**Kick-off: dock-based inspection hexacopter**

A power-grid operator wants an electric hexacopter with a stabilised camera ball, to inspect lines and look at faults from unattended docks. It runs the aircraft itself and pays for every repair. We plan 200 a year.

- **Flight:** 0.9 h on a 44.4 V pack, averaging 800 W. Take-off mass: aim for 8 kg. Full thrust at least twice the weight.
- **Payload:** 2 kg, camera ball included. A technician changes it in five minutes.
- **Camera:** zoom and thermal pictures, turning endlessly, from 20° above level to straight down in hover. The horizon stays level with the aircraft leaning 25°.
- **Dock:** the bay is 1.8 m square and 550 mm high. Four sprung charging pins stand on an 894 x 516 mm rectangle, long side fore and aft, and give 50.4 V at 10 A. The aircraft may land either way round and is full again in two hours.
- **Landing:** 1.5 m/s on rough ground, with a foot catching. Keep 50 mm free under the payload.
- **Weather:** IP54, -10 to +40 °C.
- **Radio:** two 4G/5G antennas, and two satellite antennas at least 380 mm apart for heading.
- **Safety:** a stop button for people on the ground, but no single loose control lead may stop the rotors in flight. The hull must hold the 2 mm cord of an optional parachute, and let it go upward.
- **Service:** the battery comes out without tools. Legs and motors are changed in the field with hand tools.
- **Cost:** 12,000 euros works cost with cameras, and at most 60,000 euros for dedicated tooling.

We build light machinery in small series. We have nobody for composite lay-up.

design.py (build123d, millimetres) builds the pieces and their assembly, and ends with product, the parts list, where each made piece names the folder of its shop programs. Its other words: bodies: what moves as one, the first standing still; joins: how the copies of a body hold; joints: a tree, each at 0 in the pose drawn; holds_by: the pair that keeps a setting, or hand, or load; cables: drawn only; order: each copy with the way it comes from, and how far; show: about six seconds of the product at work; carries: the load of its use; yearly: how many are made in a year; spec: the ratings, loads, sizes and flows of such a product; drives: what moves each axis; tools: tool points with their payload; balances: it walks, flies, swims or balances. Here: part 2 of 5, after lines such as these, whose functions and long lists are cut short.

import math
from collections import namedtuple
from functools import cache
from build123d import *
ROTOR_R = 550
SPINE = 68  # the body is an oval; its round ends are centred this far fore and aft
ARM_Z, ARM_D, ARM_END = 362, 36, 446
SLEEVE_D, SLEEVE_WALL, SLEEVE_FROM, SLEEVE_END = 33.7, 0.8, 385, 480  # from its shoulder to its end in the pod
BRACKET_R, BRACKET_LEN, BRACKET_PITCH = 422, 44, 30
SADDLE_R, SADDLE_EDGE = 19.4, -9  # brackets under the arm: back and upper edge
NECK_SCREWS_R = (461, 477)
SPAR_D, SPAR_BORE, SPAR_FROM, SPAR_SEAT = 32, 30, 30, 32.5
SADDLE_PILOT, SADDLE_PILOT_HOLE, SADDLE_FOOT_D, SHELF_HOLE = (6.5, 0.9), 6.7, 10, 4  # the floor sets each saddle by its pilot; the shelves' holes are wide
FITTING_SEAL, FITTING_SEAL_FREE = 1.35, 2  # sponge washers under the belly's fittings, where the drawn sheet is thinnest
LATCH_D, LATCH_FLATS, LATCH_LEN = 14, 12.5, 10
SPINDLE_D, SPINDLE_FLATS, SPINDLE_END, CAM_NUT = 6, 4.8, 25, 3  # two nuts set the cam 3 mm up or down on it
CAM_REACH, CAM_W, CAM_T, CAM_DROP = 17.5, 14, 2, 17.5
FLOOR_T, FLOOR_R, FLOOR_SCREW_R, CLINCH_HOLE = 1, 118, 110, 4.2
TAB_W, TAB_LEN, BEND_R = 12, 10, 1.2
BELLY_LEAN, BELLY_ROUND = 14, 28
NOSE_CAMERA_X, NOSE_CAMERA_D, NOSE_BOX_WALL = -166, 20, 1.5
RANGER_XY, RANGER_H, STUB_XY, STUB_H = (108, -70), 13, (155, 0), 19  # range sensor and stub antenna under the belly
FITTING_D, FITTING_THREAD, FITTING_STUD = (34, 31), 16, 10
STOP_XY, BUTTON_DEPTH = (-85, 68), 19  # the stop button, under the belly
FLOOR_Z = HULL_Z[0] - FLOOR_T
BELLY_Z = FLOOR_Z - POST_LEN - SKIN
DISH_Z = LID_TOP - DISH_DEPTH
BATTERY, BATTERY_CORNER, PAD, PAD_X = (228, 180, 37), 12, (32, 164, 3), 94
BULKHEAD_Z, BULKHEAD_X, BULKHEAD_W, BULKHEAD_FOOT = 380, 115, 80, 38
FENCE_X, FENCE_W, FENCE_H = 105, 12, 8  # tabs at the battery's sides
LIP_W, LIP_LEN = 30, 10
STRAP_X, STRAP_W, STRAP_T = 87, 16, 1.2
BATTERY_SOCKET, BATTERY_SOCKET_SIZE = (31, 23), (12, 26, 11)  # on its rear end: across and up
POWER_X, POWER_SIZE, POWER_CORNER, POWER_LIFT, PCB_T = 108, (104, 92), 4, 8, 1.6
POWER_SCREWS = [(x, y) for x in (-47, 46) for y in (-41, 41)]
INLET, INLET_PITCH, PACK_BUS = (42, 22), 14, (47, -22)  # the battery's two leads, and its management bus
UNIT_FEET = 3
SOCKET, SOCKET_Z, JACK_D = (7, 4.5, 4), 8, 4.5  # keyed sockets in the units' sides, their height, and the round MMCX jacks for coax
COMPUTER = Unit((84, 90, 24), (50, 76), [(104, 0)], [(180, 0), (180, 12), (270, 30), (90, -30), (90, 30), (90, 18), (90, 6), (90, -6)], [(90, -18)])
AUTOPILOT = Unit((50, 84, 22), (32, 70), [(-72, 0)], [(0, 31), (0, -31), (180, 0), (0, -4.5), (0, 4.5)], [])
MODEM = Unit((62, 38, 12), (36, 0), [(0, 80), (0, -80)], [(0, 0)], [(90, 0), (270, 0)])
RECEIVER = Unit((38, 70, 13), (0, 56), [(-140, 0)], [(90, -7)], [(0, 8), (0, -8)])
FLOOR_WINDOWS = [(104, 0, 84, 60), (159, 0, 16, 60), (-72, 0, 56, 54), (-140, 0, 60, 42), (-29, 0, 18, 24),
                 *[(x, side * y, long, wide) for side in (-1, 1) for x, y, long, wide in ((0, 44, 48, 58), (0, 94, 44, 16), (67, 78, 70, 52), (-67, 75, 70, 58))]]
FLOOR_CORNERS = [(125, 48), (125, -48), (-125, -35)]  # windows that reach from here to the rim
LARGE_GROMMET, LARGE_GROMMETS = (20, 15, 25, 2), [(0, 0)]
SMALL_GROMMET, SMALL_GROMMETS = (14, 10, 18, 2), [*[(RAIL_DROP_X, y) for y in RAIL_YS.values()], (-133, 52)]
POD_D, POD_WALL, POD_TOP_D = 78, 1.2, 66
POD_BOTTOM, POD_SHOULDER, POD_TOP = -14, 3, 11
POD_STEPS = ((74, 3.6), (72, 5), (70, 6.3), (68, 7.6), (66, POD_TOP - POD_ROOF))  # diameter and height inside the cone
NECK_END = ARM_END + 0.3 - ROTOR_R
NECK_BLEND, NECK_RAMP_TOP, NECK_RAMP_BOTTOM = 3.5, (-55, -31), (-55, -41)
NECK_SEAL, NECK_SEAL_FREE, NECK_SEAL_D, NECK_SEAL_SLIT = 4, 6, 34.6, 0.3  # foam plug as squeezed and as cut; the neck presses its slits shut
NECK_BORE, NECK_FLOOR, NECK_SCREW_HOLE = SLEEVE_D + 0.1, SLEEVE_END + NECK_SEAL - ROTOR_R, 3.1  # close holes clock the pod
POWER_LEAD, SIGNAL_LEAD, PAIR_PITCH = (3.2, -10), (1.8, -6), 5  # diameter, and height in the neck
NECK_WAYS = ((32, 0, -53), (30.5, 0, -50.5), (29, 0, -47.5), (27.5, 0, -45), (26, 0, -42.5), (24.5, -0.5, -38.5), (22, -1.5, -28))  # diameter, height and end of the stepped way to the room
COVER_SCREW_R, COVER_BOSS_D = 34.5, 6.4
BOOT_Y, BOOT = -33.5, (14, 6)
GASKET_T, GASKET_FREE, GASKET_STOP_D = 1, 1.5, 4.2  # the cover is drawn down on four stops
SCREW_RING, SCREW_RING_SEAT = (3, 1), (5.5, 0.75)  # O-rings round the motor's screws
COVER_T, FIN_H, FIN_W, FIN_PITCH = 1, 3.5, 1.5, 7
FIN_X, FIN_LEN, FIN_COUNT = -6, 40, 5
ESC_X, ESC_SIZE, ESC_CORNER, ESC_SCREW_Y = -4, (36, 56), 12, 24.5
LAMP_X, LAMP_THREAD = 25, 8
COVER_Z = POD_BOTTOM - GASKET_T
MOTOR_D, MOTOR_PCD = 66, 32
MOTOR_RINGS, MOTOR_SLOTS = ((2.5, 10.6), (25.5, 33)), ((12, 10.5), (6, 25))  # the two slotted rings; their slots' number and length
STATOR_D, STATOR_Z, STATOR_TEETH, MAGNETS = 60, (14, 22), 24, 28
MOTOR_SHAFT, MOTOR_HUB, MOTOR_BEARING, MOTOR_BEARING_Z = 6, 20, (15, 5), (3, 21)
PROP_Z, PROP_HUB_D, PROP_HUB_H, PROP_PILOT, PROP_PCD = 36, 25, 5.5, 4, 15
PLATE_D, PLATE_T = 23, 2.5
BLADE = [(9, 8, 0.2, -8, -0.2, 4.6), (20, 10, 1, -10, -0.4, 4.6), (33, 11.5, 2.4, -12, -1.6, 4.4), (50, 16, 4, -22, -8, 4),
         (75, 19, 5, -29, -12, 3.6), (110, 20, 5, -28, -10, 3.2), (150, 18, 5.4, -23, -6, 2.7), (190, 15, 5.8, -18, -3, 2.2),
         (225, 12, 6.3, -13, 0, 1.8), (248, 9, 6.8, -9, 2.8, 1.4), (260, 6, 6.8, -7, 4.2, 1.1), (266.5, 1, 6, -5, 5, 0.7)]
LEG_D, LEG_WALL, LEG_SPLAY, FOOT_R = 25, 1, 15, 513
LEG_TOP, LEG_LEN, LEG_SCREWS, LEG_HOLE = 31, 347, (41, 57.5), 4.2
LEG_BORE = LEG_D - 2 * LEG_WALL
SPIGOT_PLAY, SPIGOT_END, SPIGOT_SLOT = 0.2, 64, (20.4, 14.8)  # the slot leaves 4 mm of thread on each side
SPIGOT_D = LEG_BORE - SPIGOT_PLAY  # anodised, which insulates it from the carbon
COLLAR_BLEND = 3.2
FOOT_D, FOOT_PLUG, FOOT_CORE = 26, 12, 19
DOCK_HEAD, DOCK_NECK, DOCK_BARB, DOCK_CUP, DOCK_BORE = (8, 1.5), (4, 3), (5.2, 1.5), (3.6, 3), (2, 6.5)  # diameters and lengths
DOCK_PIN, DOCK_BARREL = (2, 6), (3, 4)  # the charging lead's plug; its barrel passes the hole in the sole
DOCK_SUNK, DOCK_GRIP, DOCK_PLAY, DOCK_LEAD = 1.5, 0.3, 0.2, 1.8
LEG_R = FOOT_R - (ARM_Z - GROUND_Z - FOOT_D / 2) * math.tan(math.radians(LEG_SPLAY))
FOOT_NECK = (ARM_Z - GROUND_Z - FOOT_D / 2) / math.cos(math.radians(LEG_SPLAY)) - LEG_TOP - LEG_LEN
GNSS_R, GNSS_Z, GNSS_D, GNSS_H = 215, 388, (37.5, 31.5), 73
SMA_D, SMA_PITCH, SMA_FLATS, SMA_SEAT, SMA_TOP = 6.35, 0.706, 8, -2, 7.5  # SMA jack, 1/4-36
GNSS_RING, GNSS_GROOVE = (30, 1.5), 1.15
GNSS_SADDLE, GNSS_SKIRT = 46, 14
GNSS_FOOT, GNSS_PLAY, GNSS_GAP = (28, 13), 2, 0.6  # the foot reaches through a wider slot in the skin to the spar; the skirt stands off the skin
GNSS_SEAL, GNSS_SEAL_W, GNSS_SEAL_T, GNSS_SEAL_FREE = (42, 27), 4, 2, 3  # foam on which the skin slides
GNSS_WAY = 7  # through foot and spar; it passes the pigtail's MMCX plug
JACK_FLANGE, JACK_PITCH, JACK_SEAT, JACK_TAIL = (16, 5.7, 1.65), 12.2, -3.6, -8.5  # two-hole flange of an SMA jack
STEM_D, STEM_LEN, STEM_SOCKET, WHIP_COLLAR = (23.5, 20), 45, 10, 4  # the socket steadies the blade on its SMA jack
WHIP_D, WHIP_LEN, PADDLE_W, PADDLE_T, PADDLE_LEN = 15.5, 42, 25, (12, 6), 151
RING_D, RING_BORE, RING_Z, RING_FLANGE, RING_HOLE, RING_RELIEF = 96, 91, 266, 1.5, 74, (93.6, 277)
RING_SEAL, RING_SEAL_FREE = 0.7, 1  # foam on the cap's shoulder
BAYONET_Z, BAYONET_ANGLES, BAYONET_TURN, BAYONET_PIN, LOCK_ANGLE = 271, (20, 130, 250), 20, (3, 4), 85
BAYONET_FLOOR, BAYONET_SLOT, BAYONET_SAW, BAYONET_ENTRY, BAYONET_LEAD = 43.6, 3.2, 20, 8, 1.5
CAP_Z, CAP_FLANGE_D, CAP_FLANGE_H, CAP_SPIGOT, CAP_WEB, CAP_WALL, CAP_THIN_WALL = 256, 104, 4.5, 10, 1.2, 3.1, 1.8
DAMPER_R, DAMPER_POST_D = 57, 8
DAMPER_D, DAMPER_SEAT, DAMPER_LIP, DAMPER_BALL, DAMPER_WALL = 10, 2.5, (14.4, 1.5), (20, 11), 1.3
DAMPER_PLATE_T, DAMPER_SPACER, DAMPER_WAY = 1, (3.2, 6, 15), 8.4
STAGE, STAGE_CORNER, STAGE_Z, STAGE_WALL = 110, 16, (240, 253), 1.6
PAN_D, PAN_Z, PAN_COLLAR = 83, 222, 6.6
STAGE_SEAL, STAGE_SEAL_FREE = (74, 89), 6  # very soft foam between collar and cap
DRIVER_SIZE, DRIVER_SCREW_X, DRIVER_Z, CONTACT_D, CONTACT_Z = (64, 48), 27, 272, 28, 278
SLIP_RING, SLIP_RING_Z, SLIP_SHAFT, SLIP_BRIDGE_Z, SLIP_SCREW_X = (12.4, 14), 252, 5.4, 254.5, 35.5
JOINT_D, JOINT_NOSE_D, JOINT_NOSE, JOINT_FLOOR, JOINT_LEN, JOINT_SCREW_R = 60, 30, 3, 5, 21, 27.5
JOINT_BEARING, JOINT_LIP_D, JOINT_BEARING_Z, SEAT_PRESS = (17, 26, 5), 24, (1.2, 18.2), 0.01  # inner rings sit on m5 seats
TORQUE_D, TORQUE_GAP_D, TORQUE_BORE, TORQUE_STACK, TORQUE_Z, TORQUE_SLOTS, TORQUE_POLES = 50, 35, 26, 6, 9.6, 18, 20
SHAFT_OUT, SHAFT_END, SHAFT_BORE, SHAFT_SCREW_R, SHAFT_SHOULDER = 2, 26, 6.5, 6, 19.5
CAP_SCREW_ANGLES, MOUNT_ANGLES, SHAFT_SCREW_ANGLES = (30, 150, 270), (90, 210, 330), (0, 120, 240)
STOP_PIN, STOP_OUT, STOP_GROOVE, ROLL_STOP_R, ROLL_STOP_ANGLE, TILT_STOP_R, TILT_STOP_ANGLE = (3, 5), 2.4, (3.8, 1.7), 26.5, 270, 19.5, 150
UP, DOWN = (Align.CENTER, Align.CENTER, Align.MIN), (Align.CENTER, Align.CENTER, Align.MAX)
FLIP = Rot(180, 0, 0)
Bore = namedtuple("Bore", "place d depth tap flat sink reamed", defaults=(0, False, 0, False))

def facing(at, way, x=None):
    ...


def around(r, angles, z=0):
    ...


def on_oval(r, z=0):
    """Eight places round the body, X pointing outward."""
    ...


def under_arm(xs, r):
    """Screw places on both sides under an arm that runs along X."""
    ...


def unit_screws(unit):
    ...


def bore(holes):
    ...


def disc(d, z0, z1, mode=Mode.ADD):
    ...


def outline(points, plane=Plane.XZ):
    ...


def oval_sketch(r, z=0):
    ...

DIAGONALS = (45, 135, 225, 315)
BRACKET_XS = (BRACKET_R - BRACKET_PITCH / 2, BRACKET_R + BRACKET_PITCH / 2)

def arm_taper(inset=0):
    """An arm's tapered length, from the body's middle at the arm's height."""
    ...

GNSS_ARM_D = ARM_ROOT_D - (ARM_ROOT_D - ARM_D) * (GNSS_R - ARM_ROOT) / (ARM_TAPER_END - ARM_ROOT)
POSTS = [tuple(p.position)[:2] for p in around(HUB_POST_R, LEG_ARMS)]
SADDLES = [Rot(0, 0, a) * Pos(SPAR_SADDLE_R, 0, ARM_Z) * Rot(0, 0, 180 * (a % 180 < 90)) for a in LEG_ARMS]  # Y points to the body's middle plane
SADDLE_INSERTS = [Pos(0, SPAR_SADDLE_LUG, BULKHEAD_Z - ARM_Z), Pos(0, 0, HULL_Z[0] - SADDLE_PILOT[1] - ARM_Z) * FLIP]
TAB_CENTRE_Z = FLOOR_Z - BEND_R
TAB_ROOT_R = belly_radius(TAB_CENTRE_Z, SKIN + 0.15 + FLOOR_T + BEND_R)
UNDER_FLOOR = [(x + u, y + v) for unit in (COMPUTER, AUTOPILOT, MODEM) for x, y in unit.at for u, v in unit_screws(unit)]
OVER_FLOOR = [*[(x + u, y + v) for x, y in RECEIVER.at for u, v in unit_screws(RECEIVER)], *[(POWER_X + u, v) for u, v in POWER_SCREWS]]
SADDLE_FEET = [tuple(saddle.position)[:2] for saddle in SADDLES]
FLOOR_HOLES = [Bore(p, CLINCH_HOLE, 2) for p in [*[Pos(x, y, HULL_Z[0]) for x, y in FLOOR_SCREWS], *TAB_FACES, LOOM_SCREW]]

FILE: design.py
def floor_flat(tab_r):
    """The floor's outline, its tabs reaching to tab_r."""
    with BuildSketch() as corners:
        for x, y in FLOOR_CORNERS:
            with Locations((x, y)):
                Rectangle(FLOOR_R, FLOOR_R, align=[Align.MIN if v > 0 else Align.MAX for v in (x, y)])
        add(oval_sketch(FLOOR_SCREW_R - 4), mode=Mode.INTERSECT)
        fillet(corners.vertices(), 3)
    with BuildSketch() as flat:
        SlotCenterToCenter(2 * SPINE, 2 * FLOOR_R)
        with Locations(*on_oval(tab_r)):
            Rectangle(tab_r - FLOOR_R + 2, TAB_W, align=(Align.MAX, Align.CENTER))
        for x, y, long, wide in FLOOR_WINDOWS:
            with Locations((x, y)):
                RectangleRounded(long, wide, 5, mode=Mode.SUBTRACT)
        add(corners.sketch, mode=Mode.SUBTRACT)
        with Locations(*POSTS, *UNDER_FLOOR, *OVER_FLOOR):
            Circle(1.7, mode=Mode.SUBTRACT)
        with Locations(*SADDLE_FEET):
            Circle(SADDLE_PILOT_HOLE / 2, mode=Mode.SUBTRACT)
        for size, places in ((LARGE_GROMMET, LARGE_GROMMETS), (SMALL_GROMMET, SMALL_GROMMETS)):
            with Locations(*places):
                Circle(size[0] / 2, mode=Mode.SUBTRACT)
    return flat.sketch


def flange(wide, thick, angle, long):
    """A bend and its flange. The bend's axis is Y; the sheet comes from -X above it and turns down."""
    with BuildPart() as bent:
        with BuildSketch(Plane.YZ) as edge:
            with Locations((0, BEND_R + thick / 2)):
                Rectangle(wide, thick)
        revolve(edge.sketch, Axis.Y, angle)
        with Locations(Rot(0, angle, 0) * Pos(long / 2, 0, BEND_R + thick / 2)):
            Box(long, wide, thick)
    return bent.part


def make_floor():
    """Hangs from the hub and the four saddles; carries the boards and steadies the skin."""
    with BuildPart() as floor:
        extrude(floor_flat(TAB_ROOT_R).moved(Pos(0, 0, FLOOR_Z)), FLOOR_T, dir=(0, 0, 1))
        with Locations(*on_oval(TAB_ROOT_R, TAB_CENTRE_Z)):
            add(flange(TAB_W, FLOOR_T, 90 + BELLY_LEAN, TAB_LEN))
        bore(FLOOR_HOLES)
    return floor.part


CAM_Z = DISH_Z - CAM_DROP
BULKHEAD_H = CAM_Z + CAM_T - BULKHEAD_Z  # up to the lip's underside, on which the latch's cam bears
BULKHEAD_WEB = (FLOOR_T + BEND_R, BULKHEAD_H - BEND_R)
BULKHEAD_SCREW = tuple((SADDLES[0] * SADDLE_INSERTS[0]).position - (BULKHEAD_X, 0, 0))[:2]
FENCE_Y = BATTERY[1] / 2 + 0.5 - BEND_R  # where the side tabs' bends begin


def bulkhead_web():
    """Across and up, between the two bends."""
    low, high = BULKHEAD_WEB
    half = [(BULKHEAD_W / 2, low), (BULKHEAD_W / 2, low + 7), (LIP_W / 2, high - 3), (LIP_W / 2, high)]
    with BuildSketch() as web:
        Polygon(*half, *[(-u, v) for u, v in half[::-1]], align=None)
    return web.sketch


def bulkhead_foot():
    """The shelf under the battery's end, with an ear over each saddle."""
    x, y = BULKHEAD_SCREW
    ear = BULKHEAD_W / 2 + 1.5
    half = [(-BEND_R, BULKHEAD_W / 2), (-BEND_R - 1.5, BULKHEAD_W / 2), (-BEND_R - 1.5, ear), (x + 5, ear), (x + 5, y + 8), (4, FENCE_Y - 12),
            (-2, FENCE_Y), (-BULKHEAD_FOOT, FENCE_Y)]
    with BuildSketch() as foot:
        Polygon(*half, *[(u, -v) for u, v in half[::-1]], align=None)
        with Locations(*[(-BULKHEAD_FOOT / 2 - 1, v) for v in (-64, -32, 0, 32, 64)]):
            RectangleRounded(18, 24, 5, mode=Mode.SUBTRACT)
        with Locations((x, -y), (x, y)):
            Circle(SHELF_HOLE / 2, mode=Mode.SUBTRACT)
    return foot.sketch


def make_bulkhead():
    """The battery's shelf and end stop; its lip is the latch's keeper. The origin is in its underside, under the face toward the battery."""
    with BuildPart() as bulkhead:
        extrude(bulkhead_foot(), FLOOR_T, dir=(0, 0, 1))
        extrude(Plane.YZ * bulkhead_web(), FLOOR_T, dir=(1, 0, 0))
        with Locations(facing((-BEND_R, 0, BULKHEAD_WEB[0]), (0, 0, -1), (1, 0, 0))):
            add(flange(BULKHEAD_W, FLOOR_T, 90, 1))
        with Locations(facing((FLOOR_T + BEND_R, 0, BULKHEAD_WEB[1]), (-1, 0, 0), (0, 0, 1))):
            add(flange(LIP_W, FLOOR_T, 90, LIP_LEN))
        with Locations(*[facing((FENCE_X - BULKHEAD_X, side * FENCE_Y, BULKHEAD_WEB[0]), (0, 0, -1), (0, side, 0)) for side in (-1, 1)]):
            add(flange(FENCE_W, FLOOR_T, 90, FENCE_H))
    return bulkhead.part


def make_latch_body():
    with BuildPart() as body:
        disc(LATCH_D, -LATCH_LEN, 0)
        Box(2 * LATCH_D, LATCH_FLATS, 4 * LATCH_LEN, mode=Mode.INTERSECT)
        disc(20, 0, 2.5)
        chamfer(body.edges().sort_by(Axis.Z)[-1], 1)
        disc(9.1, -LATCH_LEN, 2.5, Mode.SUBTRACT)
    return body.part


def make_latch_knob():
    with BuildPart() as knob:
        disc(SPINDLE_D, -SPINDLE_END, 0)
        Box(2 * SPINDLE_D, SPINDLE_FLATS, 4 * SPINDLE_END, mode=Mode.INTERSECT)
        disc(9, -LATCH_LEN - 0.5, 2.6)
        disc(15, 2.6, 4)
        with Locations((0, 0, 4)):
            Box(3, 14, 3, align=UP)
    return knob.part


def make_latch_cam():
    with BuildSketch() as hole:
        Circle(SPINDLE_D / 2 + 0.1)
        Rectangle(2 * SPINDLE_D, SPINDLE_FLATS + 0.2, mode=Mode.INTERSECT)
    with BuildPart() as cam:
        with BuildSketch():
            with Locations((CAM_W / 4 - CAM_REACH / 2, 0)):
                SlotOverall(CAM_REACH + CAM_W / 2, CAM_W)
            add(hole.sketch, mode=Mode.SUBTRACT)
        extrude(amount=CAM_T)
    return cam.part


def make_battery():
    with BuildPart() as battery:
        with BuildSketch():
            RectangleRounded(*BATTERY[:2], BATTERY_CORNER)
        extrude(amount=BATTERY[2])
        fillet(battery.edges().group_by(Axis.Z)[-1], 4)
        with Locations((BATTERY[0] / 2, *BATTERY_SOCKET)):
            Box(*BATTERY_SOCKET_SIZE, align=(Align.MIN, Align.CENTER, Align.CENTER))  # keyed socket for power and the management bus
    return battery.part


def make_battery_pad():
    with BuildPart() as pad:
        with BuildSketch():
            RectangleRounded(PAD[0], PAD[1], 4)
        extrude(amount=PAD[2])
    return pad.part


def make_battery_strap():
    """Round the battery and its shelf; the origin is on the shelf's underside."""
    high = FLOOR_T + PAD[2] + BATTERY[2]
    with BuildPart() as strap:
        for grow, mode in ((STRAP_T, Mode.ADD), (0, Mode.SUBTRACT)):
            with BuildSketch(Plane.YZ) as loop:
                with Locations((0, high / 2)):
                    Rectangle(BATTERY[1] + 2 * grow, high + 2 * grow)
                fillet(loop.vertices().group_by(Axis.Y)[-1], 4 + grow)
            extrude(amount=STRAP_W / 2, both=True, mode=mode)
        with Locations((0, -BATTERY[1] / 2 - STRAP_T, high / 2)):
            Box(STRAP_W + 4, 3, 18, align=(Align.CENTER, Align.MAX, Align.CENTER))  # buckle
    return strap.part


def make_power_board():
    with BuildPart() as board:
        with BuildSketch() as shape:
            Rectangle(*POWER_SIZE)
            chamfer(shape.vertices().group_by(Axis.X)[-1], POWER_CORNER)
            with Locations(*POWER_SCREWS):
                Circle(1.6, mode=Mode.SUBTRACT)
            with Locations(INLET):
                with GridLocations(0, INLET_PITCH, 1, 2):
                    Circle(2.2, mode=Mode.SUBTRACT)
        extrude(amount=PCB_T)
    return board.part


def sockets(unit):
    """Z points out of each socket's floor; the jacks come last."""
    return [Rot(0, 0, side) * facing((unit.size[side % 180 // 90] / 2 - SOCKET[2], along, SOCKET_Z), (1, 0, 0), (0, 1, 0)) for side, along in unit.sockets + unit.jacks]


def cased_board(unit, fins=0):
    """A bought electronics unit on tapped feet."""
    long, wide, high = unit.size
    with BuildPart() as case:
        with BuildSketch(Plane.XY.offset(UNIT_FEET)):
            RectangleRounded(long, wide, 4)
        extrude(amount=high - UNIT_FEET)
        with Locations(*unit_screws(unit)):
            Cylinder(4, UNIT_FEET, align=UP)
        if fins:
            with Locations((0, 0, high)):
                with GridLocations((long - 10) / fins, 0, fins, 1):
                    Box(3, wide, 8, align=DOWN, mode=Mode.SUBTRACT)
        with Locations(*sockets(unit)[:len(unit.sockets)]):
            Box(*SOCKET, align=UP, mode=Mode.SUBTRACT)
        bore([Bore(jack * Pos(0, 0, SOCKET[2]), JACK_D, SOCKET[2]) for jack in sockets(unit)[len(unit.sockets):]])
        bore([Bore(Pos(x, y, 0) * FLIP, 3, 7) for x, y in unit_screws(unit)])
    return case.part


def make_computer():
    return cased_board(COMPUTER, fins=15)


def make_flight_controller():
    return cased_board(AUTOPILOT)


def make_modem():
    return cased_board(MODEM)


def make_satellite_receiver():
    return cased_board(RECEIVER)


def make_landing_camera():
    with BuildPart() as camera:
        disc(NOSE_CAMERA_D, 0, 16)
        disc(12, 0, 1, Mode.SUBTRACT)
        with Locations((0, 0, 16)):
            Box(10, 5, 4, align=UP)
    return camera.part


def belly_fitting(high):
    """A puck on a threaded stud; the origin is in the face that seals."""
    with BuildPart() as puck:
        Cone(FITTING_D[1] / 2, FITTING_D[0] / 2, high, align=DOWN)
        fillet(puck.edges().sort_by(Axis.Z)[0], 2)
        disc(FITTING_THREAD, 0, FITTING_STUD)
    return puck.part


def make_range_sensor():
    with BuildPart() as sensor:
        add(belly_fitting(RANGER_H))
        with Locations((0, -6.5, -RANGER_H), (0, 6.5, -RANGER_H)):
            Cylinder(5, 1, align=UP, mode=Mode.SUBTRACT)
    return sensor.part


def make_stub_antenna():
    return belly_fitting(STUB_H)


CONTACT_RS = (0, 2.5, 5, 7.5, 10, 12.5)  # 24 V, its return and two data pairs


def make_payload_socket():
    """Shuts the belly."""
    deep = BELLY_Z - FITTING_SEAL - CONTACT_Z
    with BuildPart() as socket:
        add(belly_fitting(deep - 1))
        with Locations(*[Rot(0, 0, 180 * k) * Pos(r, 0, -deep) for k, r in enumerate(CONTACT_RS)]):
            Cylinder(0.6, 1, align=UP)
    return socket.part

def make_stop_button():
    """A changeover contact: latched in, it arms the main switch."""
    with BuildPart() as button:
        disc(22, -1.5, 0)
        chamfer(button.edges().sort_by(Axis.Z)[0], 0.8)
        disc(12, -1.8, 0)
        disc(FITTING_THREAD, 0, FITTING_STUD)
        disc(13, 0, BUTTON_DEPTH)
    return button.part


# ======== Pod, motor and propeller

NECK_XS = [r - ROTOR_R for r in NECK_SCREWS_R]
COVER_SCREWS = around(COVER_SCREW_R, DIAGONALS)
MOTOR_SCREWS = around(MOTOR_PCD / 2, DIAGONALS)
POD_HOLES = [*[Bore(Pos(0, 0, COVER_Z) * p * FLIP, 2.5, 8.5, 6.5) for p in COVER_SCREWS],
             *[Bore(Pos(0, 0, POD_TOP) * p, *SCREW_RING_SEAT, flat=True) for p in MOTOR_SCREWS],
             *[Bore(Pos(0, 0, POD_TOP) * p, 3.4, 3) for p in MOTOR_SCREWS],
             *[Bore(facing((NECK_FLOOR, 0, z), (-1, 0, 0)), d, end - NECK_FLOOR, flat=True) for d, z, end in NECK_WAYS],
             *[Bore(p, NECK_SCREW_HOLE, 3) for p in under_arm(NECK_XS, ARM_D / 2)]]


def pod_room(d):
    """The room for the speed controller, between the cover's four bosses."""
    with BuildSketch() as room:
        Circle(d / 2)
        with Locations(*COVER_SCREWS):
            with Locations((5, 0)):
                SlotCenterToCenter(10, COVER_BOSS_D, mode=Mode.SUBTRACT)
        offset(amount=-3.1)
        offset(amount=3.1)
    return room.sketch


@cache
def make_pod():
    slope = (POD_D - POD_TOP_D) / 2 / (POD_TOP - POD_SHOULDER)
    r = ARM_D / 2
    with BuildPart() as pod:
        with BuildSketch(Plane.XZ) as section:
            Polygon((0, -28), (POD_D / 2, -28), (POD_D / 2, POD_SHOULDER), (POD_D / 2 - slope * (26 - POD_SHOULDER), 26), (0, 26), align=None)
            fillet(section.vertices().sort_by_distance((POD_D / 2, POD_SHOULDER))[0], 2)
        revolve(axis=Axis.Z)
        with Locations(facing((NECK_END, 0, 0), (1, 0, 0), (0, 0, -1))):
            Cylinder(r, -NECK_END - 10, align=UP)
        fillet(pod.edges().filter_by(GeomType.BSPLINE), NECK_BLEND)
        side = [(NECK_END, -r - 1), (NECK_RAMP_BOTTOM[0] - 3, -r - 1), (NECK_RAMP_BOTTOM[1], POD_BOTTOM), (POD_D, POD_BOTTOM),
                (POD_D, POD_TOP), (NECK_RAMP_TOP[1], POD_TOP), (NECK_RAMP_TOP[0] - 3, r + 1), (NECK_END, r + 1)]
        extrude(outline([(x - (x == NECK_END), z) for x, z in side]), POD_D, both=True, mode=Mode.INTERSECT)
        for d, top in ((POD_D - 2 * POD_WALL, POD_SHOULDER - 1), *POD_STEPS):
            extrude(pod_room(d).moved(Pos(0, 0, POD_BOTTOM)), top - POD_BOTTOM, dir=(0, 0, 1), mode=Mode.SUBTRACT)
        with Locations(facing((NECK_END, 0, 0), (1, 0, 0))):
            Cylinder(NECK_BORE / 2, NECK_FLOOR - NECK_END, align=UP, mode=Mode.SUBTRACT)
            Cone(NECK_BORE / 2 + 0.5, NECK_BORE / 2, 0.5, align=UP, mode=Mode.SUBTRACT)
        with BuildSketch(Plane.XY.offset(POD_SHOULDER - 2)):
            with Locations((0, BOOT_Y)):
                SlotOverall(*BOOT)
        extrude(amount=POD_TOP, mode=Mode.SUBTRACT)
        with Locations(*COVER_SCREWS):
            disc(GASKET_STOP_D, COVER_Z, POD_BOTTOM)
        bore(POD_HOLES)
    return pod.part


def make_pod_gasket():
    with BuildPart() as gasket:
        with BuildSketch():
            Circle(POD_D / 2 - 0.2)
            add(pod_room(POD_D - 6), mode=Mode.SUBTRACT)
            with Locations(*COVER_SCREWS):
                Circle(GASKET_STOP_D / 2 + 2)
                Circle(GASKET_STOP_D / 2 + 0.1, mode=Mode.SUBTRACT)
        extrude(amount=GASKET_FREE)
    return gasket.part


def make_neck_seal():
    """Squeezed between the sleeve's end and the neck's floor, it shuts the arm and grips the three leads, which go in through slits."""
    with BuildPart() as seal:
        with BuildSketch():
            Circle(NECK_SEAL_D / 2)
            for x, (d, y), out in ((-PAIR_PITCH / 2, POWER_LEAD, -90), (PAIR_PITCH / 2, POWER_LEAD, -90), (0, SIGNAL_LEAD, 90)):
                with Locations(Pos(x, y) * Rot(0, 0, out)):
                    Circle(d / 2, mode=Mode.SUBTRACT)
                    Rectangle(NECK_SEAL_D, NECK_SEAL_SLIT, align=(Align.MIN, Align.CENTER), mode=Mode.SUBTRACT)
        extrude(amount=NECK_SEAL_FREE)
    return seal.part


ESC_INLET_X, ESC_PHASES, ESC_LAMP_X = -16, (6, -17), 15.5
ESC_SCREWS = [(ESC_X, -ESC_SCREW_Y), (ESC_X, ESC_SCREW_Y)]
COVER_HOLES = [*[Bore(Pos(0, 0, -COVER_T) * p * FLIP, 2.9, COVER_T) for p in COVER_SCREWS],
               *[Bore(Pos(x, y, -COVER_T - FIN_H) * FLIP, 2.5, COVER_T + FIN_H, COVER_T + FIN_H) for x, y in ESC_SCREWS],
               Bore(Pos(LAMP_X, 0, -COVER_T - FIN_H) * FLIP, LAMP_THREAD, COVER_T + FIN_H, COVER_T + FIN_H)]


def make_pod_cover():
    """The speed controller's heat sink. The origin is in its inner face."""
    with BuildPart() as cover:
        disc(POD_D, -COVER_T, 0)
        with BuildSketch(Plane.XY.offset(-COVER_T)):
            with Locations((FIN_X, 0)):
                with GridLocations(FIN_PITCH, 0, FIN_COUNT, 1):
                    SlotOverall(FIN_LEN - 8, FIN_W, rotation=90)
            with Locations(*ESC_SCREWS):
                Circle(3)
            with Locations((LAMP_X, 0)):
                Circle(6.5)
        extrude(amount=-FIN_H)
        bore(COVER_HOLES)
    return cover.part


def make_speed_controller():
    with BuildPart() as esc:
        with BuildSketch():
            RectangleRounded(*ESC_SIZE, ESC_CORNER)
            with Locations((0, -ESC_SCREW_Y), (0, ESC_SCREW_Y)):
                Circle(1.4, mode=Mode.SUBTRACT)
        extrude(amount=2)
        with Locations((6, 0, 2)):
            with GridLocations(8, 8, 2, 3):
                Box(6, 5, 1.2, align=UP)  # the bridge's six switches
            with Locations((0, 16, 0)):
                Box(7, 7, 1.2, align=UP)
        with Locations((-9, -14, 2), (-9, 14, 2)):
            Cylinder(5, 10, align=UP)
        with Locations((ESC_INLET_X, 0, 2)):
            Box(10, 16, 7, align=(Align.MIN, Align.CENTER, Align.MIN))  # keyed inlet for power and signal
        with Locations((*ESC_PHASES, 2)):
            Box(14, 5, 5, align=UP)  # phase outlet
        with Locations((ESC_LAMP_X, 0, 2)):
            Box(4, 8, 4, align=UP)  # lamp outlet
    return esc.part


def make_lamp():
    with BuildPart() as lamp:
        with BuildSketch():
            RectangleRounded(13, 20, 4)
        extrude(amount=-6)
        fillet(lamp.edges().group_by(Axis.Z)[0], 2)
        disc(LAMP_THREAD, 0, 7)
    return lamp.part


def make_vent_plug():
    with BuildPart() as plug:
        with BuildSketch():
            RegularPolygon(5.5, 6, major_radius=False)
        extrude(amount=-2.5)
        disc(LAMP_THREAD, 0, 6)
        disc(4, -1.5, 6, Mode.SUBTRACT)
    return plug.part


def slotted_ring(z0, z1, count, long):
    with BuildPart() as ring:
        disc(MOTOR_D, z0, z1)
        disc(MOTOR_D - 2.4, z0, z1, Mode.SUBTRACT)
        with Locations((0, 0, (z0 + z1) / 2 - 1.3), (0, 0, (z0 + z1) / 2 + 1.3)):
            with PolarLocations(MOTOR_D / 2, count):
                Box(10, long, 1, mode=Mode.SUBTRACT)
    return ring.part


def make_motor_base():
    low, high = MOTOR_RINGS[0]
    with BuildPart() as base:
        disc(STATOR_D, 0, low)
        disc(MOTOR_D - 1, low, low + 1)
        add(slotted_ring(low, high, *MOTOR_SLOTS[0]))
        disc(MOTOR_PCD + 7, 0, 5.5)
        disc(MOTOR_HUB, 0, MOTOR_BEARING_Z[1] + MOTOR_BEARING[1])
        disc(MOTOR_BEARING[0] - 2, 0, 30, Mode.SUBTRACT)
        disc(MOTOR_BEARING[0], 0, MOTOR_BEARING_Z[0] + MOTOR_BEARING[1], Mode.SUBTRACT)
        disc(MOTOR_BEARING[0], MOTOR_BEARING_Z[1], 30, Mode.SUBTRACT)
        bore([Bore(p * FLIP, 3, 5.5) for p in MOTOR_SCREWS])
    return base.part


def make_motor_stator():
    with BuildPart() as stator:
        with BuildSketch(Plane.XY.offset(STATOR_Z[0])):
            Circle(STATOR_D / 2)
            Circle(STATOR_D / 2 - 1.2, mode=Mode.SUBTRACT)
            with PolarLocations(STATOR_D / 2, STATOR_TEETH, 180 / STATOR_TEETH):
                Rectangle(4, 1.6, mode=Mode.SUBTRACT)
            with PolarLocations(24.2, STATOR_TEETH):
                Rectangle(10, 2.2)
            Circle(20)
            with PolarLocations(14.5, 6):
                Circle(3.5, mode=Mode.SUBTRACT)
            Circle(MOTOR_HUB / 2, mode=Mode.SUBTRACT)
        extrude(amount=STATOR_Z[1] - STATOR_Z[0])
    return stator.part


def make_motor_winding():
    tall = STATOR_Z[1] - STATOR_Z[0]
    with BuildPart() as winding:
        with Locations((0, 0, sum(STATOR_Z) / 2)):
            with PolarLocations(24.3, STATOR_TEETH):
                Box(8, 5, tall + 5)
                Box(8, 2.2, tall, mode=Mode.SUBTRACT)
        disc(44, STATOR_Z[0] - 3.5, STATOR_Z[0] - 2)  # the star point ties the coils together
        disc(40, 0, STATOR_Z[0], Mode.SUBTRACT)
    return winding.part


def make_motor_ring():
    with BuildPart() as ring:
        disc(MOTOR_D - 0.4, MOTOR_RINGS[0][1] + 0.4, MOTOR_RINGS[1][0])
        disc(MOTOR_D - 2.4, 0, MOTOR_RINGS[1][0], Mode.SUBTRACT)
        with Locations((0, 0, sum(STATOR_Z) / 2)):
            with PolarLocations(STATOR_D / 2 + 1.2, MAGNETS):
                Box(1.6, 5.4, 10)
    return ring.part


PROP_SCREWS = around(PROP_PCD / 2, DIAGONALS)


def make_motor_bell():
    low, high = MOTOR_RINGS[1]
    top = MOTOR_BEARING_Z[1] + MOTOR_BEARING[1]
    with BuildPart() as bell:
        revolve(outline([(0, 0.5), (4.5, 0.5), (4.5, MOTOR_BEARING_Z[0]), (MOTOR_SHAFT / 2, MOTOR_BEARING_Z[0]), (MOTOR_SHAFT / 2, top), (4.5, top),
                         (4.5, top + 3), (12, top + 3), (13, high), (MOTOR_D / 2 - 0.6, high - 1.2), (MOTOR_D / 2 - 0.6, high), (13, high + 1.5),
                         (13, PROP_Z), (PROP_PILOT / 2, PROP_Z), (PROP_PILOT / 2, PROP_Z + PROP_HUB_H + 2), (0, PROP_Z + PROP_HUB_H + 2)]), Axis.Z)
        add(slotted_ring(low, high, *MOTOR_SLOTS[1]))
        bore([Bore(Pos(0, 0, PROP_Z) * p, 3, 6) for p in PROP_SCREWS])
    return bell.part


def make_motor_bearing():
    with BuildPart() as bearing:
        disc(MOTOR_BEARING[0], 0, MOTOR_BEARING[1])
        disc(MOTOR_SHAFT + 0.04, 0, MOTOR_BEARING[1], Mode.SUBTRACT)
    return bearing.part


def make_motor_boot():
    """The phase leads' grommet, which is squeezed into the slot in the pod."""
    with BuildPart() as boot:
        with BuildSketch(Plane.XY.offset(-8)):
            with Locations((0, BOOT_Y)):
                SlotOverall(BOOT[0] + 0.7, BOOT[1] + 0.7)
        extrude(amount=15)
        disc(MOTOR_D, MOTOR_RINGS[0][0], 10, Mode.SUBTRACT)
    return boot.part


def propeller(hand):
    """hand 1 turns anticlockwise seen from above. The origin is in the hub's underside."""
    with BuildPart() as blade:
        for r, lead_y, lead_z, trail_y, trail_z, thick in BLADE:
            lead, trail = Vector(hand * lead_y, lead_z), Vector(hand * trail_y, trail_z)
            camber = 0.025 * (lead - trail).length * (r > 30)
            upper, lower = ([lead + (trail - lead) * t + Vector(0, side * thick * h + camber * 4 * t * (1 - t))
                             for t, h in ((0.08, 0.33), (0.35, 0.5), (0.7, 0.33))] for side in (1, -1))
            with BuildSketch(Plane.YZ.offset(r).shift_origin((r, 0, PROP_HUB_H / 2))):
                with BuildLine():
                    Spline(lead, *upper, trail)
                    Spline(trail, *lower[::-1], lead)
                make_face()
        loft()
    with BuildPart() as prop:
        disc(PROP_HUB_D, 0, PROP_HUB_H)
        with PolarLocations(0, 2):
            add(blade.part)
        bore([Bore(Pos(0, 0, PROP_HUB_H + 1) * p, d, PROP_HUB_H + 2) for p, d in [(Pos(), PROP_PILOT + 0.05), *[(p, 3.2) for p in PROP_SCREWS]]])
    return prop.part


def make_propeller_ccw():
    return propeller(1)


def make_propeller_cw():
    return propeller(-1)


PLATE_SECTION = [(2.1, 0), (PLATE_D / 2, 0), (PLATE_D / 2, PLATE_T - 0.5), (PLATE_D / 2 - 0.5, PLATE_T), (2.1, PLATE_T)]
PLATE_HOLES = [Bore(Pos(0, 0, PLATE_T) * p, 3.2, PLATE_T) for p in PROP_SCREWS]


def make_propeller_plate():
    with BuildPart() as plate:
        revolve(outline(PLATE_SECTION), Axis.Z)
        bore(PLATE_HOLES)
    return plate.part


# ======== Legs and antennas

LEG = Pos(LEG_R, 0, 0) * Rot(0, -LEG_SPLAY, 0)  # on its arm; the leg runs down -Z
SADDLE_SEAT_R = SLEEVE_D / 2 + 0.08


def saddle_holes(frame):
    return [Bore(frame * p * Pos(0, 0, 2), 3.4, 6) for p in under_arm(BRACKET_XS, SADDLE_R)]


def bracket(stem, frame):
    """A stem blended into a saddle that fits under the arm; frame is the arm's place in the piece."""
    middle = frame * Pos(BRACKET_R, 0, 0)
    with BuildPart() as piece:
        with Locations(middle * facing((0, 0, 0), (1, 0, 0), (0, 0, 1))):
            Cylinder(SADDLE_R, 2 * BRACKET_LEN)
        add(stem)
        fillet(piece.edges().filter_by(GeomType.BSPLINE), COLLAR_BLEND)
        with Locations(middle * Pos(0, 0, SADDLE_EDGE)):
            Box(BRACKET_LEN, 50, 50, align=UP, mode=Mode.SUBTRACT)
        with Locations(middle):
            with Locations((-BRACKET_LEN, 0, 0), (BRACKET_LEN, 0, 0)):
                Box(BRACKET_LEN, 50, 50, mode=Mode.SUBTRACT)
            Cylinder(SADDLE_SEAT_R, 2 * BRACKET_LEN, rotation=(0, 90, 0), mode=Mode.SUBTRACT)
        bore(saddle_holes(frame))
    return piece.part


def across_leg(r, top=0):
    return [facing((0, side * r, top - s), (0, side, 0)) for s in LEG_SCREWS for side in (-1, 1)]


SPIGOT_SECTION = [(SPIGOT_D / 2 - 0.8, -SPIGOT_END), (SPIGOT_D / 2, 0.8 - SPIGOT_END), (SPIGOT_D / 2, -LEG_TOP),
                  (LEG_D / 2, -LEG_TOP), (LEG_D / 2, -5), (0, -5), (0, -SPIGOT_END)]
SPIGOT_HOLES = [Bore(p, 4, 4.5, 4.5) for p in across_leg(SPIGOT_D / 2)]


@cache
def make_leg_bracket():
    with BuildPart() as stem:
        revolve(outline(SPIGOT_SECTION), Axis.Z)
    with BuildPart() as piece:
        add(bracket(stem.part, LEG.inverse()))
        with BuildSketch():
            SlotOverall(*SPIGOT_SLOT)
        extrude(amount=-SPIGOT_END, mode=Mode.SUBTRACT)
        bore(SPIGOT_HOLES)
    return piece.part


LEG_HOLES = [Bore(p, LEG_HOLE, 2) for p in across_leg(LEG_D / 2, LEG_TOP)]


def make_leg():
    with BuildPart() as leg:
        disc(LEG_D, -LEG_LEN, 0)
        disc(LEG_BORE, -LEG_LEN, 0, Mode.SUBTRACT)
        bore(LEG_HOLES)
    return leg.part


DOCK_Z = DOCK_SUNK - FOOT_NECK - FOOT_D / 2  # the contact's face, in the foot
DOCK_SOLE = DOCK_HEAD[1] + DOCK_NECK[1]
DOCK_LEN = DOCK_SOLE + DOCK_BARB[1] + DOCK_CUP[1]
DOCK_SECTION = [(0, 0), (DOCK_HEAD[0] / 2, 0), (DOCK_HEAD[0] / 2, DOCK_HEAD[1]), (DOCK_BARB[0] / 2, DOCK_HEAD[1]), (DOCK_BARB[0] / 2, DOCK_SOLE + 0.5),
                (DOCK_CUP[0] / 2, DOCK_LEN - DOCK_CUP[1]), (DOCK_CUP[0] / 2, DOCK_LEN), (DOCK_BORE[0] / 2, DOCK_LEN),
                (DOCK_BORE[0] / 2, DOCK_LEN - DOCK_BORE[1] + DOCK_BORE[0] / 2 * math.tan(math.radians(20))), (0, DOCK_LEN - DOCK_BORE[1])]


def make_dock_contact():
    """The charging lead's plug is pushed into the cup, and then it is buttoned into the sole. The origin is in its face."""
    with BuildPart() as contact:
        revolve(outline(DOCK_SECTION), Axis.Z)
        with Locations((0, 0, DOCK_HEAD[1])):
            add(washer(DOCK_NECK[0], DOCK_HEAD[0], DOCK_NECK[1]), mode=Mode.SUBTRACT)
    return contact.part


def make_dock_plug():
    """Soldered to the charging lead. The origin is in the contact's rim."""
    with BuildPart() as bullet:
        disc(DOCK_PIN[0], -DOCK_PIN[1], 0)
        disc(DOCK_BARREL[0], 0, DOCK_BARREL[1])
        disc(1.5, 1, DOCK_BARREL[1], Mode.SUBTRACT)
    return bullet.part


def foot_core():
    with BuildPart() as core:
        with Locations((0, 0, -FOOT_NECK)):
            Sphere(FOOT_CORE / 2)
            Cone(FOOT_CORE / 2, FOOT_CORE / 2 + 0.4, FOOT_NECK + FOOT_PLUG, align=UP)
        split(bisect_by=Plane.XY.offset(DOCK_Z + DOCK_SOLE))
    return core.part


def make_foot():
    """The origin is in the face that meets the leg's end."""
    plug = LEG_D / 2 - LEG_WALL - 0.05
    with BuildPart() as foot:
        with BuildSketch(Plane.XZ):
            with BuildLine():
                RadiusArc((0, -FOOT_NECK - FOOT_D / 2), (FOOT_D / 2, -FOOT_NECK), -FOOT_D / 2)
                Polyline((FOOT_D / 2, -FOOT_NECK), (FOOT_D / 2, 0), (plug, 0), (plug, FOOT_PLUG - 1), (plug - 1, FOOT_PLUG), (0, FOOT_PLUG), (0, -FOOT_NECK - FOOT_D / 2))
            make_face()
        revolve(axis=Axis.Z)
        add(foot_core(), mode=Mode.SUBTRACT)
        disc(DOCK_HEAD[0] + DOCK_PLAY, DOCK_Z - DOCK_SUNK, DOCK_Z + DOCK_HEAD[1], Mode.SUBTRACT)
        disc(DOCK_NECK[0] - DOCK_GRIP, DOCK_Z, DOCK_Z + DOCK_SOLE, Mode.SUBTRACT)
    return foot.part


GNSS_AXIS = ARM_Z + (ARM_D - GNSS_ARM_D) / 2 - GNSS_Z  # of the skin, under the saddle's top
GNSS_SEAL_R = GNSS_ARM_D / 2 + GNSS_SEAL_T - GNSS_SEAL_FREE / 2  # in the middle of the foam as cut
JACK_SCREWS = [Pos(side * JACK_PITCH / 2, 0, JACK_SEAT) for side in (-1, 1)]


def on_arm(long, wide):
    """A patch of foam, as cut, that hangs in the saddle's recess, about the skin's axis."""
    angle = math.degrees(wide / GNSS_SEAL_R)
    with BuildPart() as patch:
        with BuildSketch(Plane.XZ.rotated((-angle / 2, 0, 0))):
            with Locations((0, GNSS_SEAL_R)):
                Rectangle(long, GNSS_SEAL_FREE)
        revolve(axis=Axis.X, revolution_arc=angle)
    return patch.part


def make_saddle_seal():
    with BuildPart() as seal:
        add(on_arm(*GNSS_SEAL))
        add(on_arm(*[size - 2 * GNSS_SEAL_W for size in GNSS_SEAL]), mode=Mode.SUBTRACT)
    return seal.part


def make_antenna_saddle():
    """Its foot is bonded to the side arm's spar, over the hole for the pigtail. The origin is in its top, on the antenna's axis."""
    roof = 1.5
    with BuildPart() as saddle:
        with BuildSketch():
            RectangleRounded(GNSS_SADDLE, GNSS_SADDLE - 4, 5)
        extrude(amount=-GNSS_SKIRT)
        with Locations((0, 0, -roof)):
            Box(*[size - 2 * GNSS_SEAL_W for size in GNSS_SEAL], GNSS_SKIRT, align=DOWN, mode=Mode.SUBTRACT)
            with GridLocations(0, 34.5, 1, 2):
                Box(GNSS_SADDLE - 6, 5, GNSS_SKIRT, align=DOWN, mode=Mode.SUBTRACT)
        with Locations((-GNSS_R, 0, ARM_Z - GNSS_Z)):
            add(arm_taper(-GNSS_GAP), mode=Mode.SUBTRACT)
        with Locations((0, 0, GNSS_AXIS)):
            add(on_arm(*[size + 0.6 for size in GNSS_SEAL]), mode=Mode.SUBTRACT)
        with BuildSketch():
            SlotOverall(*GNSS_FOOT)
        extrude(amount=-GNSS_SKIRT)
        with Locations((0, 0, ARM_Z - GNSS_Z)):
            Cylinder(SPAR_D / 2 + 0.15, GNSS_SADDLE, rotation=(0, 90, 0), mode=Mode.SUBTRACT)
        with BuildSketch():
            SlotOverall(JACK_FLANGE[0] + 1.2, GNSS_WAY + 0.6)
        extrude(amount=JACK_SEAT, mode=Mode.SUBTRACT)
        bore([Bore(Pos(), GNSS_WAY, GNSS_SKIRT), *[Bore(p, 1.8, 5.5) for p in JACK_SCREWS]])
    return saddle.part


def make_stem_jack():
    with BuildPart() as jack:
        extrude(key_socket(SMA_FLATS, SMA_SEAT), -2)
        disc(SMA_D, SMA_SEAT, SMA_TOP)
        disc(4, -SMA_TOP, SMA_SEAT)
    return jack.part


def make_antenna_jack():
    """Goes in from above, plug and pigtail first, and comes out that way."""
    long, wide, thick = JACK_FLANGE
    with BuildPart() as jack:
        with BuildSketch(Plane.XY.offset(JACK_SEAT)):
            SlotOverall(long, wide)
        extrude(amount=thick)
        disc(SMA_D, JACK_SEAT + thick, SMA_TOP)
        disc(4, JACK_TAIL, JACK_SEAT)
        bore([Bore(p * FLIP, 2.6, thick) for p in JACK_SCREWS])
    return jack.part


def make_satellite_antenna():
    """Screws onto the jack by hand, until its O-ring is squeezed and its base stands on the saddle."""
    with BuildPart() as antenna:
        Cone(GNSS_D[0] / 2, GNSS_D[1] / 2, GNSS_H, align=UP)
        fillet(antenna.edges().sort_by(Axis.Z)[-1], 1.5)
        disc(2, GNSS_H - 0.5, GNSS_H, Mode.SUBTRACT)
        disc(11, 0, 2.5, Mode.SUBTRACT)
        disc(SMA_D, 0, SMA_TOP + 1, Mode.SUBTRACT)
        add(washer(GNSS_RING[0] - 0.2, GNSS_RING[0] + 2 * GNSS_RING[1] + 0.8, GNSS_GROOVE), mode=Mode.SUBTRACT)
    return antenna.part


STEM_JACK = Pos(0, 0, STEM_SOCKET - STEM_LEN) * Rot(0, 0, 90) * FLIP
STEM_SCREW = facing((SMA_FLATS / 2 + 6.5, 0, STEM_SOCKET - SMA_SEAT + 1 - STEM_LEN), (1, 0, 0))  # bears on a flat of the jack's hexagon


def make_antenna_bracket():
    """The origin is on the arm's axis."""
    with BuildPart() as stem:
        with Locations((0, 0, -STEM_LEN)):
            Cone(STEM_D[1] / 2, STEM_D[0] / 2 + 1, STEM_LEN - 5, align=UP)
    with BuildPart() as piece:
        add(bracket(stem.part, Pos(-BRACKET_R, 0, 0)))
        bore([Bore(Pos(0, 0, -STEM_LEN) * FLIP, WHIP_D + 0.3, STEM_SOCKET), Bore(Pos(), 6.7, STEM_LEN), Bore(Pos(), 14, STEM_LEN - STEM_SOCKET - 6),
              Bore(STEM_SCREW, 1.8, 7), Bore(STEM_SCREW * Pos(0, 0, 2), 6, 2)])
        extrude(STEM_JACK * key_socket(SMA_FLATS + 0.4, SMA_SEAT), 5, dir=(0, 0, 1), mode=Mode.SUBTRACT)
    return piece.part


def make_cellular_antenna():
    """Screws onto the SMA jack (1/4-36) in the bracket's socket. The origin is in the socket's mouth."""
    with BuildPart() as antenna:
        for z, thick in ((-WHIP_LEN, PADDLE_T[0]), (-WHIP_LEN - PADDLE_LEN, PADDLE_T[1])):
            with BuildSketch(Plane.XY.offset(z)):
                RectangleRounded(PADDLE_W, thick, thick * 0.45)
        loft()
        chamfer(antenna.edges().group_by(Axis.Z)[0], 1.8)
        with Locations((0, 0, -WHIP_LEN)):
            Cone(PADDLE_T[1] / 2 + 1, WHIP_D / 2, 45, align=DOWN)
        disc(WHIP_D, -WHIP_LEN, STEM_SOCKET)
        with Locations((0, 0, -WHIP_COLLAR)):
            add(washer(WHIP_D - 1, WHIP_D + 1, 0.6), mode=Mode.SUBTRACT)
        disc(11, STEM_SOCKET - 2.5, STEM_SOCKET, Mode.SUBTRACT)
        disc(SMA_D, STEM_SOCKET - SMA_TOP - 1, STEM_SOCKET, Mode.SUBTRACT)
    return antenna.part


# ======== Payload coupling and pan housing; their origins are the aircraft's, on the pan axis

RING_SECTION = [(RING_BORE / 2 + 0.5, RING_Z), (RING_D / 2 - 0.3, RING_Z), (RING_D / 2, RING_Z + 0.3), (RING_D / 2, BELLY_Z), (RING_HOLE / 2, BELLY_Z),
                (RING_HOLE / 2, BELLY_Z - RING_FLANGE), (RING_BORE / 2, BELLY_Z - RING_FLANGE), (RING_BORE / 2, RING_Z + 0.5)]


def round_ring(r, *angles):
    return [p * Rot(0, 90, 0) for p in around(r, angles, BAYONET_Z)]


RING_HOLES = [*[Bore(Pos(x, y, BELLY_Z), 3.4, RING_FLANGE) for x, y in POSTS], *[Bore(p, 3.4, 4, sink=6.8) for p in round_ring(RING_D / 2, LOCK_ANGLE)],
              *[Bore(p, BAYONET_PIN[0], 4.5, reamed=True) for p in round_ring(RING_D / 2, *BAYONET_ANGLES)]]


def make_payload_ring():
    with BuildPart() as ring:
        revolve(outline(RING_SECTION), Axis.Z)
        disc(*RING_RELIEF, BELLY_Z - RING_FLANGE, Mode.SUBTRACT)
        bore(RING_HOLES)
    return ring.part


DAMPERS = around(DAMPER_R, DIAGONALS)
DAMPER_Z = STAGE_Z[1] - DAMPER_LIP[1] - DAMPER_SEAT  # the stage lies on the balls here
DRIVER_SCREWS = [(-DRIVER_SCREW_X, 0), (DRIVER_SCREW_X, 0)]
CAP_SHOULDER = RING_Z - RING_SEAL
BAYONET_SLOT_Z = BAYONET_Z + BAYONET_PIN[0] / 2 - BAYONET_SLOT  # the slot's roof lies on the pins
CAP_HOLES = [*[Bore(Pos(0, 0, CAP_Z) * p * FLIP, 3, 8, 7) for p in DAMPERS],
             *[Bore(Pos(x, y, DRIVER_Z), 2.5, 6.8, 5.2) for x, y in DRIVER_SCREWS],
             *[Bore(p, 3, 4, 4) for p in round_ring(RING_BORE / 2 - 0.05, LOCK_ANGLE)]]
BAYONET_ENTRIES = around(BAYONET_FLOOR + BAYONET_ENTRY / 2 + 0.05, [a + BAYONET_TURN for a in BAYONET_ANGLES])
CAP_PADS = [*[(a - 6, a + BAYONET_TURN + 7) for a in BAYONET_ANGLES], (LOCK_ANGLE - 3, LOCK_ANGLE + 3)]

def plain_gimbal_cap():
    with BuildPart() as cap:
        for d, rib, top in ((CAP_FLANGE_D, DAMPER_POST_D, CAP_Z + CAP_FLANGE_H), (RING_D, DAMPER_POST_D - 1, CAP_SHOULDER)):
            with BuildSketch(Plane.XY.offset(CAP_Z)) as shape:
                Circle(d / 2)
                with Locations(*DAMPERS):
                    with Locations((-6, 0)):
                        SlotCenterToCenter(12, rib)
                fillet([v for v in shape.vertices() if abs(math.hypot(v.X, v.Y) - d / 2) < 0.01 and abs(v.Y) > 1], 2.6)
            extrude(amount=top - CAP_Z)
        disc(RING_BORE - 0.1, CAP_SHOULDER, RING_Z + CAP_SPIGOT)
        chamfer(cap.edges().sort_by(Axis.Z)[-1], BAYONET_LEAD)
        disc(RING_D - 2 * CAP_WEB, CAP_Z, CAP_SHOULDER - CAP_WEB, Mode.SUBTRACT)
        disc(CAP_FLANGE_D - 3, CAP_Z, CAP_Z + CAP_FLANGE_H - 1.5, Mode.SUBTRACT)
        with BuildSketch(Plane.XY.offset(CAP_SHOULDER)):  # the wall is thick only behind the slots and the lock screw
            Circle(RING_BORE / 2 - CAP_THIN_WALL)
            for first, last in CAP_PADS:
                SlotArc(Edge.make_circle(RING_BORE / 2, Plane.XY, first, last), 2 * CAP_WALL, mode=Mode.SUBTRACT)
            offset(amount=-7.2)
            offset(amount=7.2)
        extrude(amount=RING_Z + CAP_SPIGOT - CAP_SHOULDER, mode=Mode.SUBTRACT)
        with Locations(*DRIVER_SCREWS):
            disc(6, CAP_SHOULDER, DRIVER_Z)
        with BuildSketch(Plane.XY.offset(CAP_SHOULDER)):
            SlotOverall(STAGE_SEAL[0] - 3, 44, rotation=90)
        extrude(amount=-CAP_WEB, mode=Mode.SUBTRACT)
        bore(CAP_HOLES)
    return cap.part


def make_gimbal_cap():
    """Goes up into the payload ring and turns onto its pins; holds the gimbal's controller, and the four posts that the stage hangs from."""
    with BuildPart() as cap:
        add(plain_gimbal_cap())
        with BuildSketch(Plane.XY.offset(BAYONET_SLOT_Z)):
            for a in BAYONET_ANGLES:
                SlotArc(Edge.make_circle(BAYONET_FLOOR + BAYONET_SAW / 2, Plane.XY, a, a + BAYONET_TURN + 1), BAYONET_SAW)
        extrude(amount=BAYONET_SLOT, mode=Mode.SUBTRACT)
        with Locations(*BAYONET_ENTRIES):
            disc(BAYONET_ENTRY, BAYONET_SLOT_Z + 1, RING_Z + CAP_SPIGOT, Mode.SUBTRACT)
    return cap.part


def make_ring_seal():
    return washer(RING_BORE, RING_D, RING_SEAL_FREE)


def make_stage_seal():
    return washer(*STAGE_SEAL, STAGE_SEAL_FREE)


DRIVER_SOCKET = (10, 5, 4)


def make_gimbal_driver():
    """The gimbal's controller. Its contact rings and both sockets lie on top, open to the hand until the gimbal is hung."""
    with BuildPart() as driver:
        with BuildSketch():
            RectangleRounded(*DRIVER_SIZE, 6)
            with Locations(*DRIVER_SCREWS):
                Circle(1.4, mode=Mode.SUBTRACT)
        extrude(amount=PCB_T)
        disc(CONTACT_D, PCB_T, CONTACT_Z - DRIVER_Z)
        for r in CONTACT_RS[:-1]:
            with Locations((0, 0, CONTACT_Z - DRIVER_Z - 0.3)):
                add(washer(2 * r + 2, 2 * r + 3, 0.3), mode=Mode.SUBTRACT)
        with Locations((0, 0, PCB_T)):
            with GridLocations(0, DRIVER_SIZE[1] - DRIVER_SOCKET[1], 1, 2):
                Box(*DRIVER_SOCKET, align=UP)  # pan joint, slip ring
    return driver.part


SLIP_SCREWS = around(SLIP_SCREW_X, (0, 180), SLIP_BRIDGE_Z)
MOUNT_SEAT = 1.5  # the heads of a joint's three mounting screws are sunk this deep
PAN_HOLES = [*[Bore(p * FLIP, 5.2, MOUNT_SEAT, flat=True) for p in around(JOINT_SCREW_R, MOUNT_ANGLES, PAN_Z)],
             *[Bore(p * FLIP, 2.9, JOINT_NOSE) for p in around(JOINT_SCREW_R, MOUNT_ANGLES, PAN_Z)],
             *[Bore(Pos(0, 0, STAGE_Z[1]) * p, d, deep) for p in DAMPERS for d, deep in ((DAMPER_D, STAGE_Z[1] - DAMPER_Z), (DAMPER_LIP[0] + 0.6, DAMPER_LIP[1]))],
             *[Bore(p, 1.8, 6) for p in SLIP_SCREWS]]


def stop_groove(plane, r, first, last):
    """The stop pin's way from one angle to the other, and a degree more at each end."""
    with BuildSketch(plane) as groove:
        SlotArc(Edge.make_circle(r, Plane.XY, 0, last - first + 2).rotate(Axis.Z, first - 1), STOP_GROOVE[0])
    return groove.sketch


def make_pan_housing():
    with BuildPart() as housing:
        with BuildSketch(Plane.XY.offset(STAGE_Z[0])):
            RectangleRounded(STAGE, STAGE, STAGE_CORNER)
        extrude(amount=STAGE_Z[1] - STAGE_Z[0])
        with BuildSketch(Plane.XY.offset(STAGE_Z[0])):
            RectangleRounded(STAGE - 2 * STAGE_WALL, STAGE - 2 * STAGE_WALL, STAGE_CORNER - STAGE_WALL)
        extrude(amount=STAGE_Z[1] - STAGE_Z[0] - STAGE_WALL, mode=Mode.SUBTRACT)
        with Locations(*DAMPERS):
            disc(DAMPER_BALL[0] - 2, DAMPER_Z, STAGE_Z[1])  # pads that seat the dampers
            with Locations((0, 0, DAMPER_Z)):
                Box(DAMPER_R - PAN_D / 2 + 1, 6, STAGE_Z[1] - DAMPER_Z, align=(Align.MAX, Align.CENTER, Align.MIN))
        disc(PAN_D, PAN_Z, STAGE_Z[1] + PAN_COLLAR)  # the collar reaches into the cap, against rain
        disc(PAN_D - 2 * STAGE_WALL, PAN_Z + JOINT_NOSE, STAGE_Z[1] + PAN_COLLAR, Mode.SUBTRACT)
        disc(JOINT_NOSE_D + 0.3, PAN_Z, STAGE_Z[0], Mode.SUBTRACT)
        with Locations(*SLIP_SCREWS):
            with Locations((1, 0)):
                Box(8, 6, 7, align=DOWN)
        bore(PAN_HOLES)
    return housing.part


def make_damper():
    """A hollow ball as the gimbal's weight flattens it. Its neck is buttoned into the stage, clear of the spacer. The origin is under the stage's pad."""
    wide, high = DAMPER_BALL
    with BuildPart() as damper:
        for wall, mode in ((0, Mode.ADD), (DAMPER_WALL, Mode.SUBTRACT)):
            with BuildSketch(Plane.XZ) as section:
                with Locations((0, -high / 2)):
                    Rectangle(wide / 2 - wall, high - 2 * wall, align=(Align.MIN, Align.CENTER))
                fillet(section.vertices().group_by(Axis.X)[-1], 3.4 - wall)
            revolve(axis=Axis.Z, mode=mode)
        disc(DAMPER_D, -DAMPER_WALL, DAMPER_SEAT)
        disc(DAMPER_LIP[0], DAMPER_SEAT, DAMPER_SEAT + DAMPER_LIP[1])
        chamfer(damper.edges().sort_by(Axis.Z)[-1], 1)
        disc(DAMPER_WAY, -high / 2, DAMPER_SEAT + DAMPER_LIP[1], Mode.SUBTRACT)
        disc(DAMPER_SPACER[1], -high, 0, Mode.SUBTRACT)
    return damper.part


PLATE_Z = DAMPER_Z - DAMPER_BALL[1] - DAMPER_PLATE_T
SPACER_Z = CAP_Z - DAMPER_SPACER[2]


def make_damper_washer():
    """The plate to which a damper's foot is vulcanised; the bolt clamps its hub against the spacer."""
    with BuildPart() as plate:
        disc(DAMPER_BALL[0], 0, DAMPER_PLATE_T)
        disc(DAMPER_SPACER[1], 0, SPACER_Z - PLATE_Z)
        disc(DAMPER_SPACER[0], 0, SPACER_Z - PLATE_Z, Mode.SUBTRACT)
    return plate.part


def make_slip_ring_bridge():
    """Holds the slip ring over the pan shaft."""
    with BuildPart() as bridge:
        with BuildSketch():
            SlotCenterToCenter(2 * SLIP_SCREW_X, 6)
            Circle(SLIP_RING[0] / 2 + 2.5)
        extrude(amount=2)
        disc(SLIP_RING[0] + 0.3, 0, 2, Mode.SUBTRACT)
        bore([Bore(Pos(side * SLIP_SCREW_X, 0, 2), 2.5, 2) for side in (-1, 1)])
    return bridge.part


def make_slip_ring():
    with BuildPart() as capsule:
        disc(SLIP_RING[0], SLIP_RING_Z, SLIP_RING_Z + SLIP_RING[1])
        disc(SLIP_RING[0] + 5, SLIP_BRIDGE_Z + 2, SLIP_BRIDGE_Z + 3)
        disc(SLIP_SHAFT + 0.1, SLIP_RING_Z, SLIP_RING_Z + 8, Mode.SUBTRACT)
    return capsule.part


def make_slip_ring_rotor():
    """A soft sleeve in the pan shaft's bore turns it."""
    with BuildPart() as rotor:
        disc(SLIP_SHAFT, PAN_Z + SHAFT_END - 5, SLIP_RING_Z + 8)
    return rotor.part


# ======== The gimbal's joint

BEARING_TOPS = [z + JOINT_BEARING[2] for z in JOINT_BEARING_Z]
ROTOR_Z = (TORQUE_Z - 2, TORQUE_Z + TORQUE_STACK + 2)
HOUSING_SECTION = [(JOINT_LIP_D / 2, 0), (JOINT_NOSE_D / 2 - 0.4, 0), (JOINT_NOSE_D / 2, 0.4), (JOINT_NOSE_D / 2, JOINT_NOSE), (JOINT_D / 2 - 0.4, JOINT_NOSE),
                   (JOINT_D / 2, JOINT_NOSE + 0.4), (JOINT_D / 2, JOINT_LEN), (TORQUE_D / 2 + 0.4, JOINT_LEN), (TORQUE_D / 2 + 0.025, JOINT_LEN - 0.4),
                   (TORQUE_D / 2 + 0.025, TORQUE_Z), (TORQUE_D / 2 - 0.8, TORQUE_Z), (TORQUE_D / 2 - 0.8, JOINT_FLOOR), (JOINT_BEARING[1] / 2 + 0.3, JOINT_FLOOR),
                   (JOINT_BEARING[1] / 2, JOINT_FLOOR - 0.3), (JOINT_BEARING[1] / 2, JOINT_BEARING_Z[0]), (JOINT_LIP_D / 2, JOINT_BEARING_Z[0])]
